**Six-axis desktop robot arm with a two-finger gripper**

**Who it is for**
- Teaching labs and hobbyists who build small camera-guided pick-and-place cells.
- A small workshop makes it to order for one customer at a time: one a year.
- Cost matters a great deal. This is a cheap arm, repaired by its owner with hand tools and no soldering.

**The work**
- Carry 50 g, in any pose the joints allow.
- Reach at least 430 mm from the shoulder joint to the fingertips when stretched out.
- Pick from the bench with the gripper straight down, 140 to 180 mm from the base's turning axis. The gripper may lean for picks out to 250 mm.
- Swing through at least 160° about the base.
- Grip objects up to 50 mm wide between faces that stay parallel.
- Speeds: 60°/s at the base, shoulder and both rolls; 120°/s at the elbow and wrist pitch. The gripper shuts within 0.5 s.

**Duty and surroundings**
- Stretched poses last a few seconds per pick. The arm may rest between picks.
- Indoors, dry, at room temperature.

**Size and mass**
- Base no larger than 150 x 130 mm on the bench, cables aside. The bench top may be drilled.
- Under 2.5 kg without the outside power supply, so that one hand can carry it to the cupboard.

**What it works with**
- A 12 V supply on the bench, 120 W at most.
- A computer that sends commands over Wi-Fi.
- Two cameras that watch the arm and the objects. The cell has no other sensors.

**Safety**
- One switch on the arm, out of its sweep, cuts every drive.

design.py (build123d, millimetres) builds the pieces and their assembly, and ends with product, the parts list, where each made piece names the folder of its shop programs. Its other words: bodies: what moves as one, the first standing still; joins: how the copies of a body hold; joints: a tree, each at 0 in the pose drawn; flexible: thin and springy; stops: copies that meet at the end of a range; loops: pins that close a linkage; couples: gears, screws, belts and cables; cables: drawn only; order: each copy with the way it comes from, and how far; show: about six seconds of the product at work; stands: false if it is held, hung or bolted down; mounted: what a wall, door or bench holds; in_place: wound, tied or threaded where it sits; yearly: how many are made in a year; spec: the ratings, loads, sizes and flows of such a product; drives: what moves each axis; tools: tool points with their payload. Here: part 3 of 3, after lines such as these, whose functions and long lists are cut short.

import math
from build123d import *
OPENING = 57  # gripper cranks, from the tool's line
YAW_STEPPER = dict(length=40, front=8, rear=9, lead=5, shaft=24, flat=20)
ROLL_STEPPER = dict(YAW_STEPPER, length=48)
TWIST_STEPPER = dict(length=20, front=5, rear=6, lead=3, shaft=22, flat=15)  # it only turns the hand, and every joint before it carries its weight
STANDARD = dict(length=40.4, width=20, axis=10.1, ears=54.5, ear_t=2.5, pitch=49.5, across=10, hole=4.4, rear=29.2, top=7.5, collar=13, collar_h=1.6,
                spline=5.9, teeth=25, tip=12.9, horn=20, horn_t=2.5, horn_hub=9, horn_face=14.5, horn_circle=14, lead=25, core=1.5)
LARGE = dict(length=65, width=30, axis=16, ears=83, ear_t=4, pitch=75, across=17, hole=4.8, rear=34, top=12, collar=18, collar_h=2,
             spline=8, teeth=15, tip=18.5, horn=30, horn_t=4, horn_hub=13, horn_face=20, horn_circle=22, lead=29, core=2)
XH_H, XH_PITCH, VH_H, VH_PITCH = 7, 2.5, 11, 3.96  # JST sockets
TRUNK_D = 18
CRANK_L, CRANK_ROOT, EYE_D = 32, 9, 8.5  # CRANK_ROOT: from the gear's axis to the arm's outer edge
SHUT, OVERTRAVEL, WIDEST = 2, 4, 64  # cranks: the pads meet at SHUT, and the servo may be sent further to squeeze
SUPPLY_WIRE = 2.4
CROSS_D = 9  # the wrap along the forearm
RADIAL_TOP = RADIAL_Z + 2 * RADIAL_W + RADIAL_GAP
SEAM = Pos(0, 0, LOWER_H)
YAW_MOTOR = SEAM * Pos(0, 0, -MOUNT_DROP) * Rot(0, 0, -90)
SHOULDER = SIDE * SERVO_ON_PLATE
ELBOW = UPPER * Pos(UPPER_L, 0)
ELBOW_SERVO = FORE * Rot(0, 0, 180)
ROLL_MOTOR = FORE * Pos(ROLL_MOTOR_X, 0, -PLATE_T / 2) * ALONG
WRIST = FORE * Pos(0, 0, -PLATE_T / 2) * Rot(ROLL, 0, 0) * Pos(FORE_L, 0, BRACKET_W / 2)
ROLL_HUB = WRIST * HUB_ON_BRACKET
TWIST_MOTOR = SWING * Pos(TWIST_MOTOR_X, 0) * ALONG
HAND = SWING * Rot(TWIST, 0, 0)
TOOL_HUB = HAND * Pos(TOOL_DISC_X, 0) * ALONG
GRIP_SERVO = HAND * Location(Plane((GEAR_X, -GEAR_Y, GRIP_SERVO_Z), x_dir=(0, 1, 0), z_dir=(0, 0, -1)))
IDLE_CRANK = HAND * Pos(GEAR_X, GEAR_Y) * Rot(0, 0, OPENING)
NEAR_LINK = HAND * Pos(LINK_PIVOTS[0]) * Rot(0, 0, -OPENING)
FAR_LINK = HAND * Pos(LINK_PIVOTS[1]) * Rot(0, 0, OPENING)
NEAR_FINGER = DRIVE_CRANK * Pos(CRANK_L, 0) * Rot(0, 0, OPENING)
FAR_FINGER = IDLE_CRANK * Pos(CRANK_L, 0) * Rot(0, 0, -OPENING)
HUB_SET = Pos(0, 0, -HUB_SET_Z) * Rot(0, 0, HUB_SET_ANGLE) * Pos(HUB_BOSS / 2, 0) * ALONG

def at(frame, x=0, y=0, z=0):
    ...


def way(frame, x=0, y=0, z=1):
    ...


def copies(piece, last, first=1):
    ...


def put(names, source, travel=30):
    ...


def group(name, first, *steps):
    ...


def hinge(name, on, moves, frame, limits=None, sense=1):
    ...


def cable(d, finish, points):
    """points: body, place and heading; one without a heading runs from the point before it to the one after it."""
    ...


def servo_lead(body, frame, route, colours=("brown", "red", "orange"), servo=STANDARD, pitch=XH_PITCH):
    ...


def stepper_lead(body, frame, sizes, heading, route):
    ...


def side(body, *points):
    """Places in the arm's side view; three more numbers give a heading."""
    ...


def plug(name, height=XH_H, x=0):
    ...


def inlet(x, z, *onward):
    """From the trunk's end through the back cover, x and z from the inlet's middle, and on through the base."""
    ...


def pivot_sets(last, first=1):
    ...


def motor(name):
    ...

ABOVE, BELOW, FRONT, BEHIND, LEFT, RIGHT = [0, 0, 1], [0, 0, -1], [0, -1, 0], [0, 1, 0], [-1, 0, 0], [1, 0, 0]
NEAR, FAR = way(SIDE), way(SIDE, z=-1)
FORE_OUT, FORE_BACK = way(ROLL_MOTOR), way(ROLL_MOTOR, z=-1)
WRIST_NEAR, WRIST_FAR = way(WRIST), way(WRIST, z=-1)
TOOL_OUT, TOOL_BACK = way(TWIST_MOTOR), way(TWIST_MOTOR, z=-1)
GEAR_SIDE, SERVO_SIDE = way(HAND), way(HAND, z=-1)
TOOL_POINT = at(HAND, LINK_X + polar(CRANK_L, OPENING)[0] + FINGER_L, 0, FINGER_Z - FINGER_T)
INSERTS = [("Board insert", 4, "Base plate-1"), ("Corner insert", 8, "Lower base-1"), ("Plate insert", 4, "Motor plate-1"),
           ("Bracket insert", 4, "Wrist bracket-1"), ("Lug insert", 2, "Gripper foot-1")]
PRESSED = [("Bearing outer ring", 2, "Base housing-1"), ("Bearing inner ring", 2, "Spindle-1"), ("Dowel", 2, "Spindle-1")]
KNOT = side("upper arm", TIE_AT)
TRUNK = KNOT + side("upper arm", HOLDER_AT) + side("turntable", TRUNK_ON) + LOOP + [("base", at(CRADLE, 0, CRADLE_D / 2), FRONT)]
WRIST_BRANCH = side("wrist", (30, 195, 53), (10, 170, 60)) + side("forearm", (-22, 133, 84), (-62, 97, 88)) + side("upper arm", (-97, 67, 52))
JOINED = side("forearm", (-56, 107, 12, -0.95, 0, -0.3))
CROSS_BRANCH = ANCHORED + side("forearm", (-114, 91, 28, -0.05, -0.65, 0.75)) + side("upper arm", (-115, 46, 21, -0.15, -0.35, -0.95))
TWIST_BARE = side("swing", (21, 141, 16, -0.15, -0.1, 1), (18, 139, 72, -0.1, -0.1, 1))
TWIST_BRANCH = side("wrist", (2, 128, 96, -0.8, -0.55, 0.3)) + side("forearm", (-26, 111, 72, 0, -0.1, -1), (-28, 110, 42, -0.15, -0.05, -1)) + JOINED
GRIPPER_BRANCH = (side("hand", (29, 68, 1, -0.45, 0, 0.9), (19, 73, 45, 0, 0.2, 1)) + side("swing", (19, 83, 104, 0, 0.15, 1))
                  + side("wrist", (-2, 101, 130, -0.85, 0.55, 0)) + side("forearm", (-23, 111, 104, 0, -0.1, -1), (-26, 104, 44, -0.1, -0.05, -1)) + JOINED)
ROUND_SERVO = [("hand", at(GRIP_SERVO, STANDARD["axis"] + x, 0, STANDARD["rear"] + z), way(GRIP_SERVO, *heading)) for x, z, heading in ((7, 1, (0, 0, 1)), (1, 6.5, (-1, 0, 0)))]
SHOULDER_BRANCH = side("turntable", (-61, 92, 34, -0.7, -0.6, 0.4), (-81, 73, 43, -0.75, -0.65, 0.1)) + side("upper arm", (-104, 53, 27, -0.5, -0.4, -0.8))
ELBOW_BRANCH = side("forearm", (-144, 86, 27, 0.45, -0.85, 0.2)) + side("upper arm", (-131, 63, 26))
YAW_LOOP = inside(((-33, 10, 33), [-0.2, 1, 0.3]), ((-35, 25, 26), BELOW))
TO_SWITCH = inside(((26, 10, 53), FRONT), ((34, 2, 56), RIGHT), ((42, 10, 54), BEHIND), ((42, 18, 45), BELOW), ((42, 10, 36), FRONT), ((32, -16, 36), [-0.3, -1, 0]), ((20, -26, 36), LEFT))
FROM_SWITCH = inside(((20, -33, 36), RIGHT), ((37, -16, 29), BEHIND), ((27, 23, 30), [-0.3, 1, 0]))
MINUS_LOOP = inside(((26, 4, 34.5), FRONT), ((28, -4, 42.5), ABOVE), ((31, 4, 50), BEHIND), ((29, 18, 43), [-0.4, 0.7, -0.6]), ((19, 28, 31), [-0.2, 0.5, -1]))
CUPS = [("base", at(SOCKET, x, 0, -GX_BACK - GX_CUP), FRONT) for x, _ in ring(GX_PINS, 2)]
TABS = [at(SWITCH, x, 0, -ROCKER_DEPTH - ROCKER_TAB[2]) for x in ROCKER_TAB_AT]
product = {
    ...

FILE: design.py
    "bodies": {
        "base": ["Base plate-1", "Lower base-1"],
        "turntable": ["Turntable-1", "Spindle-1", "Circlip-1", "Bearing spacer-1", *copies("Bearing inner ring", 2), *copies("Dowel", 2),
                      "Coupling spindle hub-1", "Coupling spider-1", "Coupling motor hub-1", *copies("Coupling screw", 2), "Yaw motor shaft-1",
                      "Shoulder angle-1", *copies("Foot screw", 4), "Shoulder plate-1",
                      *copies("Shoulder bolt", 3), *copies("Shoulder nut", 3), "Shoulder servo case-1", *copies("Large ear screw", 4), *copies("Large ear nut", 4)],
        "upper arm": ["Upper arm-1", "Cable clip-1", "Cable tie-1", "Shoulder servo output-1", "Large horn-1", *copies("Shoulder horn screw", 4),
                      "Joint servo output-1", "Horn-1", *copies("Elbow horn screw", 4), *copies("Horn washer", 8), *copies("Spline screw", 2)],
        "forearm": ["Elbow plate-1", "Forearm tie-1", "Joint servo case-1", *copies("Elbow ear screw", 4), *copies("Ear nut", 4), "Box back-1", *copies("Fork screw", 2), *copies("Fork nut", 2),
                    *copies("Back screw", 4), "Forearm box-1", "Forearm lid-1", "Roll motor caps-1", "Roll motor stator-1", *copies("Motor screw", 4), *copies("Lid screw", 2)],
        "wrist": ["Wrist bracket-1", "Roll motor shaft-1", "Roll hub-1", "Hub set screw-1", *copies("Bracket insert", 4), *copies("Bracket screw", 4),
                  "Joint servo case-2", *copies("Wrist ear screw", 4), *copies("Ear nut", 8, 5)],
        "swing": ["Swing plate-1", "Joint servo output-2", "Horn-2", "Spline screw-3", *copies("Wrist horn screw", 4), *copies("Horn washer", 12, 9), *copies("Swing screw", 4),
                  "Wrist box-1", "Wrist lid-1", "Twist motor caps-1", "Twist motor stator-1", *copies("Motor screw", 8, 5), *copies("Lid screw", 4, 3)],
        "hand": ["Gripper plate-1", "Twist motor shaft-1", "Tool hub-1", "Hub set screw-2", "Tool disc-1", "Gripper foot-1", *copies("Tool bolt", 4), *copies("Tool nut", 4),
                 *copies("Lug insert", 2), *copies("Lug screw", 2), "Gripper servo case-1", *copies("Servo spacer", 4), *copies("Spacer screw", 4), *copies("Gripper ear screw", 4),
                 *pivot_sets(2), "Axle bush-1", "Pivot screw-7", "Pivot washer-7", "Pivot nut-7"],
        "drive crank": ["Drive crank-1", "Gripper servo output-1", "Horn-3", "Spline screw-4", *copies("Crank screw", 2)],
        "idle crank": ["Idle crank-1"],
        "near link": ["Guide link-1"],
        "far link": ["Guide link-2"],
        "near finger": [*copies("Finger layer", 2), *copies("Jaw pad", 2), *pivot_sets(4, 3), "Tip screw-1", "Tip nut-1"],
        "far finger": [*copies("Finger layer", 4, 3), *copies("Jaw pad", 4, 3), *pivot_sets(6, 5), "Tip screw-2", "Tip nut-2"],
    },
    "joins": [
        *[[copy, host, "press"] for piece, count, host in INSERTS for copy in copies(piece, count)],  # they are melted in and hold by their knurls
        *[[copy, host, "press"] for piece, count, host in PRESSED for copy in copies(piece, count)],
        *[[pad, layer, "glue"] for pad, layer in zip(copies("Jaw pad", 4), copies("Finger layer", 4))],
        ["Forearm tie-1", "Elbow plate-1", "tie"],
        ["Circlip-1", "Spindle-1", "snap"],
        ["Power switch-1", "Lower base-1", "snap"],
        ["Switch label-1", "Lower base-1", "glue"],
        ["Socket insulator-1", "Socket shell-1", "crimp"],  # the socket is sold with its insulator fixed in it
    ],
    "joints": [
        hinge("base yaw", "base", "turntable", SEAM * Pos(0, 0, RADIAL_TOP), [-90, 90]),
        hinge("shoulder", "turntable", "upper arm", SHOULDER * Pos(0, 0, -LARGE["top"]), [-5, 120], -1),
        hinge("elbow", "upper arm", "forearm", ELBOW * Pos(0, 0, -STANDARD["top"]), [0, 150]),
        hinge("forearm roll", "forearm", "wrist", ROLL_MOTOR, [-90, 90]),
        hinge("wrist pitch", "wrist", "swing", WRIST * Pos(0, 0, -STANDARD["top"]), [0, 186]),
        hinge("wrist roll", "swing", "hand", TWIST_MOTOR, [-90, 90]),
        hinge("gripper", "hand", "drive crank", GRIP_SERVO * Pos(0, 0, -STANDARD["top"]), [OPENING - WIDEST, OPENING - SHUT + OVERTRAVEL], -1),
        hinge("idle crank", "hand", "idle crank", IDLE_CRANK),
        hinge("near link", "hand", "near link", NEAR_LINK),
        hinge("far link", "hand", "far link", FAR_LINK),
        hinge("near finger", "drive crank", "near finger", NEAR_FINGER),
        hinge("far finger", "idle crank", "far finger", FAR_FINGER),
    ],
    "stops": [{"joint": "elbow", "at": 0, "between": ["Box back-1", "Shoulder plate-1"]}],  # parked
    "loops": [{"between": [f"{name} link", f"{name} finger"], "at": at(frame, CRANK_L), "axis": GEAR_SIDE} for name, frame in (("near", NEAR_LINK), ("far", FAR_LINK))],
    "couples": [{"follows": "idle crank", "drive": "gripper", "ratio": -1, "between": ["Idle crank-1", "Drive crank-1"]}],
    # Steppers: peak is the holding torque at full current, for a minute at a time; rated is at half that current, whose heat the printed boxes bear for good.
    # Servos: peak is the stall torque, rated a third of it. Speeds are the controller's limits; stretched out with its load, the elbow lifts at 110 degrees a second.
    # Elbow, shoulder at reach and forearm roll with the tool sideways work between rated and peak: for the seconds of a pick, not for standing.
    # Between picks the forearm lies on the shoulder plate's crown with the servos' supply off.
    "drives": [
        {"joint": "base yaw", "by": ["Yaw motor caps-1", "Yaw motor shaft-1"], "rated": 0.21, "peak": 0.42, "speed": 60},
        {"joint": "shoulder", "by": ["Shoulder servo case-1", "Shoulder servo output-1"], "rated": 2.3, "peak": 6.9, "speed": 60},
        {"joint": "elbow", "by": ["Joint servo case-1", "Joint servo output-1"], "rated": 0.82, "peak": 2.45, "speed": 120},
        {"joint": "forearm roll", "by": ["Roll motor caps-1", "Roll motor shaft-1"], "rated": 0.26, "peak": 0.53, "speed": 60},
        {"joint": "wrist pitch", "by": ["Joint servo case-2", "Joint servo output-2"], "rated": 0.82, "peak": 2.45, "speed": 120},
        {"joint": "wrist roll", "by": ["Twist motor caps-1", "Twist motor shaft-1"], "rated": 0.07, "peak": 0.14, "speed": 60},
        {"joint": "gripper", "by": ["Gripper servo case-1", "Gripper servo output-1"], "rated": 0.42, "peak": 1.27, "speed": 160},
    ],
    "tools": [{"on": "Gripper plate-1", "at": TOOL_POINT, "payload_kg": 0.05}],
    # Electrics
    # Rail        Source                                            Volts  Amps  Feeds
    # 12 V        outside supply, GX20 socket, power switch, fuse   12     10    three stepper drivers and three converters: 3 A at work, 9 A with all stalled; 1.5 mm2
    # shoulder    LMZ13608 converter                                6      8     shoulder servo, 6 A at stall
    # servos      LMZ13608 converter                                6      8     elbow and wrist servos, 2.3 A each, gripper servo, 1.4 A; each through its own fuse and shunt
    # logic       R-78E converter                                   3.3    0.5   ESP32 Wi-Fi module, the drivers' logic, three INA180 current amplifiers
    # Motor                 Driver or output                   Socket      Cable
    # yaw stepper, 1.5 A    TMC2209 module, 2 A                XH, 4 pins  two pairs of 0.25 mm2, inside the base
    # roll stepper, 1.5 A   TMC2209 module, 2 A                XH, 4 pins  two pairs of 0.25 mm2, cross branch and trunk
    # twist stepper, 1 A    TMC2209 module, 2 A                XH, 4 pins  two pairs of 0.25 mm2, twist branch, cross branch and trunk
    # shoulder servo        pulse from the ESP32               VH, 3 pins  three cores of 0.75 mm2, shoulder branch and trunk
    # elbow servo           pulse from the ESP32, fuse 2.6 A   XH, 3 pins  three cores of 0.34 mm2, elbow branch and trunk
    # wrist servo           pulse from the ESP32, fuse 2.6 A   XH, 3 pins  three cores of 0.34 mm2, wrist branch and trunk
    # gripper servo         pulse from the ESP32, fuse 1.5 A   XH, 3 pins  three cores of 0.34 mm2, gripper branch, cross branch and trunk
    # The ESP32 gives each driver step and direction, and sets its current for the pose over a serial wire.
    # It reads the three small servos' currents: the gripper shuts only until it draws 0.45 A, its rated torque, and an elbow or wrist that has worked too long sends the arm to park.
    # It also switches both 6 V converters, which stay off until the arm lies parked and its stepper axes are set to their marks.
    # It refuses poses with the wrist axis or the gripper behind the yaw axis, where the arm would pass above the power switch.
    # At any yaw it also refuses the point midway between the fingertips on the switch's side of that axis, where a tool rolled sideways could reach a hand at the switch.
    # The servos read their own potentiometers, and the steppers count steps. There is no brake, encoder or fan.
    # The power switch is the stop: it lies in the plus wire and cuts all seven drives, and an arm that is not parked then sinks.
    # The first seven cables are hollow wraps round the leads. Each lead ends in a keyed plug, in a sleeved 4.8 mm push-on receptacle at the switch, or is soldered and sleeved; none of these is drawn
    "cables": [
        cable(TRUNK_D, "black plastic", TRUNK + inlet(0, 0)),
        cable(9, "black plastic", WRIST_BRANCH + KNOT),
        cable(CROSS_D, "black plastic", JOINED + CROSS_BRANCH + KNOT),
        cable(7, "black plastic", TWIST_BRANCH),
        cable(7, "black plastic", GRIPPER_BRANCH),
        cable(8, "black plastic", SHOULDER_BRANCH + KNOT),
        cable(8, "black plastic", ELBOW_BRANCH + KNOT),
        *servo_lead("turntable", SHOULDER, side("turntable", (-54, 95, 31, -1, 0, 0.5)) + SHOULDER_BRANCH + TRUNK + inlet(4, 3, (-4, 34, 37)) + plug("shoulder", VH_H), servo=LARGE, pitch=VH_PITCH),
        *servo_lead("forearm", ELBOW_SERVO, ELBOW_BRANCH + TRUNK + inlet(-4, -3) + plug("elbow")),
        *servo_lead("wrist", WRIST, side("wrist", (40, 212, 51, 0.25, -0.8, 0.5)) + WRIST_BRANCH + TRUNK + inlet(0, -5) + plug("wrist"), ("black", "red", "white")),
        *servo_lead("hand", GRIP_SERVO, ROUND_SERVO + GRIPPER_BRANCH + CROSS_BRANCH + TRUNK + inlet(4, -2) + plug("gripper")),
        *stepper_lead("swing", TWIST_MOTOR, TWIST_STEPPER, (0, -1, 0), TWIST_BARE + TWIST_BRANCH + CROSS_BRANCH + TRUNK + inlet(0, 4) + plug("twist")),
        *stepper_lead("forearm", ROLL_MOTOR, ROLL_STEPPER, (-1.5, -1, 0), side("forearm", (-60, 116, 7, -0.5, -0.75, 0.4)) + CROSS_BRANCH + TRUNK + inlet(-4, 2) + plug("roll")),
        *stepper_lead("base", YAW_MOTOR, YAW_STEPPER, (0, -1, 0), YAW_LOOP + plug("yaw")),
        cable(SUPPLY_WIRE, "red plastic", [CUPS[0], *TO_SWITCH, ("base", TABS[0], LEFT)]),
        cable(SUPPLY_WIRE, "red plastic", [("base", TABS[1], RIGHT), *FROM_SWITCH] + plug("power", VH_H, VH_PITCH / 2)),
        cable(SUPPLY_WIRE, "black plastic", [CUPS[1], *MINUS_LOOP] + plug("power", VH_H, -VH_PITCH / 2)),
    ],
    "order": [
        {"put": ["Lower base-1"]},
        put(copies("Corner insert", 4), ABOVE), put(copies("Corner insert", 8, 5), BELOW),
        put("Power switch-1", LEFT),
        put("Switch label-1", LEFT),
        group("yaw drive", "Motor plate-1",
              put(copies("Plate insert", 2), FRONT), put(copies("Plate insert", 4, 3), BEHIND),
              put(motor("Yaw motor"), BELOW), put(copies("Yaw motor screw", 4), ABOVE),
              put("Coupling motor hub-1", ABOVE), put("Coupling screw-1", RIGHT), put("Coupling spider-1", ABOVE)),
        put("@yaw drive", ABOVE, 70),
        put(copies("Plate screw", 2), FRONT), put(copies("Plate screw", 4, 3), BEHIND),
        group("spindle", "Spindle-1", put(copies("Dowel", 2), ABOVE)),
        group("yaw bearing", "Base housing-1",
              put(["Bearing outer ring-1", "Bearing inner ring-1"], BELOW, 40), put("Bearing spacer-1", ABOVE, 40), put(["Bearing outer ring-2", "Bearing inner ring-2"], ABOVE),
              put("@spindle", ABOVE, 55),  # a tube under the lower inner ring takes the force of the press
              put("Circlip-1", BELOW), put("Coupling spindle hub-1", BELOW), put("Coupling screw-2", FRONT, 60)),
        put("@yaw bearing", ABOVE, 40),  # the spindle is turned until the coupling's jaws drop in
        put(copies("Corner screw", 4), ABOVE, 60),
        put("Turntable-1", ABOVE),
        put("Shoulder angle-1", ABOVE),
        put(copies("Foot screw", 2), ABOVE),
        group("shoulder", "Shoulder plate-1",
              put(["Shoulder servo case-1", "Shoulder servo output-1"], NEAR), put(copies("Large ear screw", 4), NEAR, 50), put(copies("Large ear nut", 4), FAR),
              put("Large horn-1", FAR), put("Spline screw-1", FAR)),
        put("@shoulder", ABOVE),
        put(copies("Shoulder bolt", 3), NEAR, 50), put(copies("Shoulder nut", 3), FAR, 50),
        {"put": copies("Foot screw", 4, 3), "path": [[0, 0, 14], [30 * v for v in FAR]]},
        put("Upper arm-1", FAR, 50),
        put(copies("Horn washer", 4), FAR), put(copies("Shoulder horn screw", 4), FAR),
        group("roll drive", "Forearm box-1",
              put(motor("Roll motor"), FORE_BACK, 80), put(copies("Motor screw", 4), FORE_OUT), put("Forearm lid-1", NEAR), put(copies("Lid screw", 2), NEAR),
              put("Box back-1", FORE_BACK), put(copies("Back screw", 4), FORE_BACK)),
        group("forearm", "Elbow plate-1",
              put(["Joint servo case-1", "Joint servo output-1"], NEAR), put(copies("Elbow ear screw", 4), NEAR, 45), put(copies("Ear nut", 4), FAR),
              put("Horn-1", FAR), put("Spline screw-2", FAR),
              put("@roll drive", FORE_OUT), put(copies("Fork screw", 2), NEAR, 45), put(copies("Fork nut", 2), FAR)),
        put("@forearm", NEAR, 80),
        put(copies("Horn washer", 8, 5), FAR), put(copies("Elbow horn screw", 4), FAR),
        group("wrist", "Wrist bracket-1",
              put(copies("Bracket insert", 4), FORE_BACK), put("Roll hub-1", FORE_BACK), put(copies("Bracket screw", 4), FORE_BACK),
              put(["Joint servo case-2", "Joint servo output-2"], WRIST_NEAR), put(copies("Wrist ear screw", 4), WRIST_NEAR, 45), put(copies("Ear nut", 8, 5), WRIST_FAR, 50),
              put("Horn-2", WRIST_FAR, 50), put("Spline screw-3", WRIST_FAR, 50)),
        put("@wrist", FORE_OUT),
        put("Hub set screw-1", way(ROLL_HUB * HUB_SET), 40),
        group("swing", "Wrist box-1",
              put(motor("Twist motor"), TOOL_BACK, 70), put(copies("Motor screw", 8, 5), TOOL_OUT), put("Wrist lid-1", WRIST_NEAR), put(copies("Lid screw", 4, 3), WRIST_NEAR),
              put("Swing plate-1", TOOL_BACK), put(copies("Swing screw", 4), TOOL_BACK)),
        put("@swing", WRIST_FAR, 70),
        put(copies("Horn washer", 12, 9), WRIST_FAR, 40), put(copies("Wrist horn screw", 4), WRIST_FAR, 40),
        group("gripper servo", ["Gripper servo case-1", "Gripper servo output-1"], put("Horn-3", GEAR_SIDE), put("Spline screw-4", GEAR_SIDE)),
        group("near finger", "Finger layer-1", put("Finger layer-2", SERVO_SIDE), put(copies("Pivot bush", 4, 3), GEAR_SIDE),
              put("Tip screw-1", GEAR_SIDE), put("Tip nut-1", SERVO_SIDE), *[put(pad, way(HAND, 0, 1, 0)) for pad in copies("Jaw pad", 2)]),
        group("far finger", "Finger layer-3", put("Finger layer-4", SERVO_SIDE), put(copies("Pivot bush", 6, 5), GEAR_SIDE),
              put("Tip screw-2", GEAR_SIDE), put("Tip nut-2", SERVO_SIDE), *[put(pad, way(HAND, 0, -1, 0)) for pad in copies("Jaw pad", 4, 3)]),
        group("gripper", "Gripper foot-1",
              put(copies("Lug insert", 2), SERVO_SIDE), put("Tool disc-1", TOOL_BACK), put("Tool hub-1", TOOL_BACK), put(copies("Tool bolt", 4), TOOL_BACK), put(copies("Tool nut", 4, 2), TOOL_OUT),
              put("Gripper plate-1", TOOL_OUT), put(copies("Lug screw", 2), SERVO_SIDE), put("Tool nut-1", TOOL_OUT, 60),
              put(copies("Spacer screw", 4), GEAR_SIDE), put(copies("Servo spacer", 4), SERVO_SIDE), put("@gripper servo", SERVO_SIDE, 40),
              put("Drive crank-1", GEAR_SIDE), put(copies("Crank screw", 2), GEAR_SIDE),
              put(copies("Gripper ear screw", 4), SERVO_SIDE, 55),  # only now, when the crank's hub has centred the servo
              put(["Axle bush-1", *copies("Pivot bush", 2)], GEAR_SIDE), put("Idle crank-1", GEAR_SIDE), put(copies("Guide link", 2), GEAR_SIDE),
              put("@near finger", SERVO_SIDE, 55), put("@far finger", SERVO_SIDE, 55),
              put(copies("Pivot screw", 7), GEAR_SIDE), put(copies("Pivot washer", 7), SERVO_SIDE, 55), put(copies("Pivot nut", 7), SERVO_SIDE, 55)),
        put("@gripper", TOOL_OUT, 25),
        put("Hub set screw-2", way(TOOL_HUB * HUB_SET), 40),
        group("controller", "Base plate-1", put(copies("Board insert", 4), ABOVE), put("Controller board-1", ABOVE), put(copies("Board screw", 4), ABOVE)),
        put("@controller", BELOW, 40),
        put(copies("Floor screw", 4), BELOW),
        group("cover", "Back cover-1", put(["Socket shell-1", "Socket insulator-1", "Socket pins-1"], FRONT), put("Socket nut-1", BEHIND)),
        # Here the leads are wrapped, led through the cover and plugged in through the open back; they are no step of their own
        put("@cover", BEHIND),
        put(copies("Cover screw", 4), BEHIND),
        put("Cable clamp-1", ABOVE, 20),
        put(copies("Clamp screw", 2), ABOVE, 45),
        put("Cable clip-1", NEAR, 80),
        {"put": ["Cable tie-1", "Forearm tie-1"], "in_place": "tied"},
    ],
    "show": [
        {"move": {"base yaw": -35, "shoulder": 55, "elbow": 55, "wrist pitch": 45, "wrist roll": 60, "gripper": -6}, "seconds": 1.3},
        {"move": {"shoulder": 105, "wrist pitch": 21}, "seconds": 0.9},
        {"move": {"gripper": 38}, "seconds": 0.4},
        {"move": {"base yaw": 10, "shoulder": 65, "elbow": 80, "forearm roll": 50, "wrist pitch": 70, "wrist roll": 10}, "seconds": 1},
        {"move": {"base yaw": 60, "shoulder": 105, "elbow": 55, "forearm roll": 0, "wrist pitch": 21, "wrist roll": -35}, "seconds": 1},
        {"move": {"gripper": 0}, "seconds": 0.3},
        {"move": {"base yaw": 0, "shoulder": 0, "elbow": 0, "wrist pitch": 0, "wrist roll": 0}, "seconds": 1.8},
    ],
    "stands": False,
    "mounted": ["Base plate-1"],
    "spec": {"grams": 1880, "volts": 12, "watts": 120,  # the mass is an estimate: 1.8 kg for the arm, from its motors, and 80 g of electronics
             "loads": [{"joint": "gripper", "newton_metres": 1.27},  # the gripper servo stalls on its work
                       {"on": "Finger layer-1", "newtons": 12, "way": SERVO_SIDE}]},  # the wrist servo stalls with a finger on the bench
}
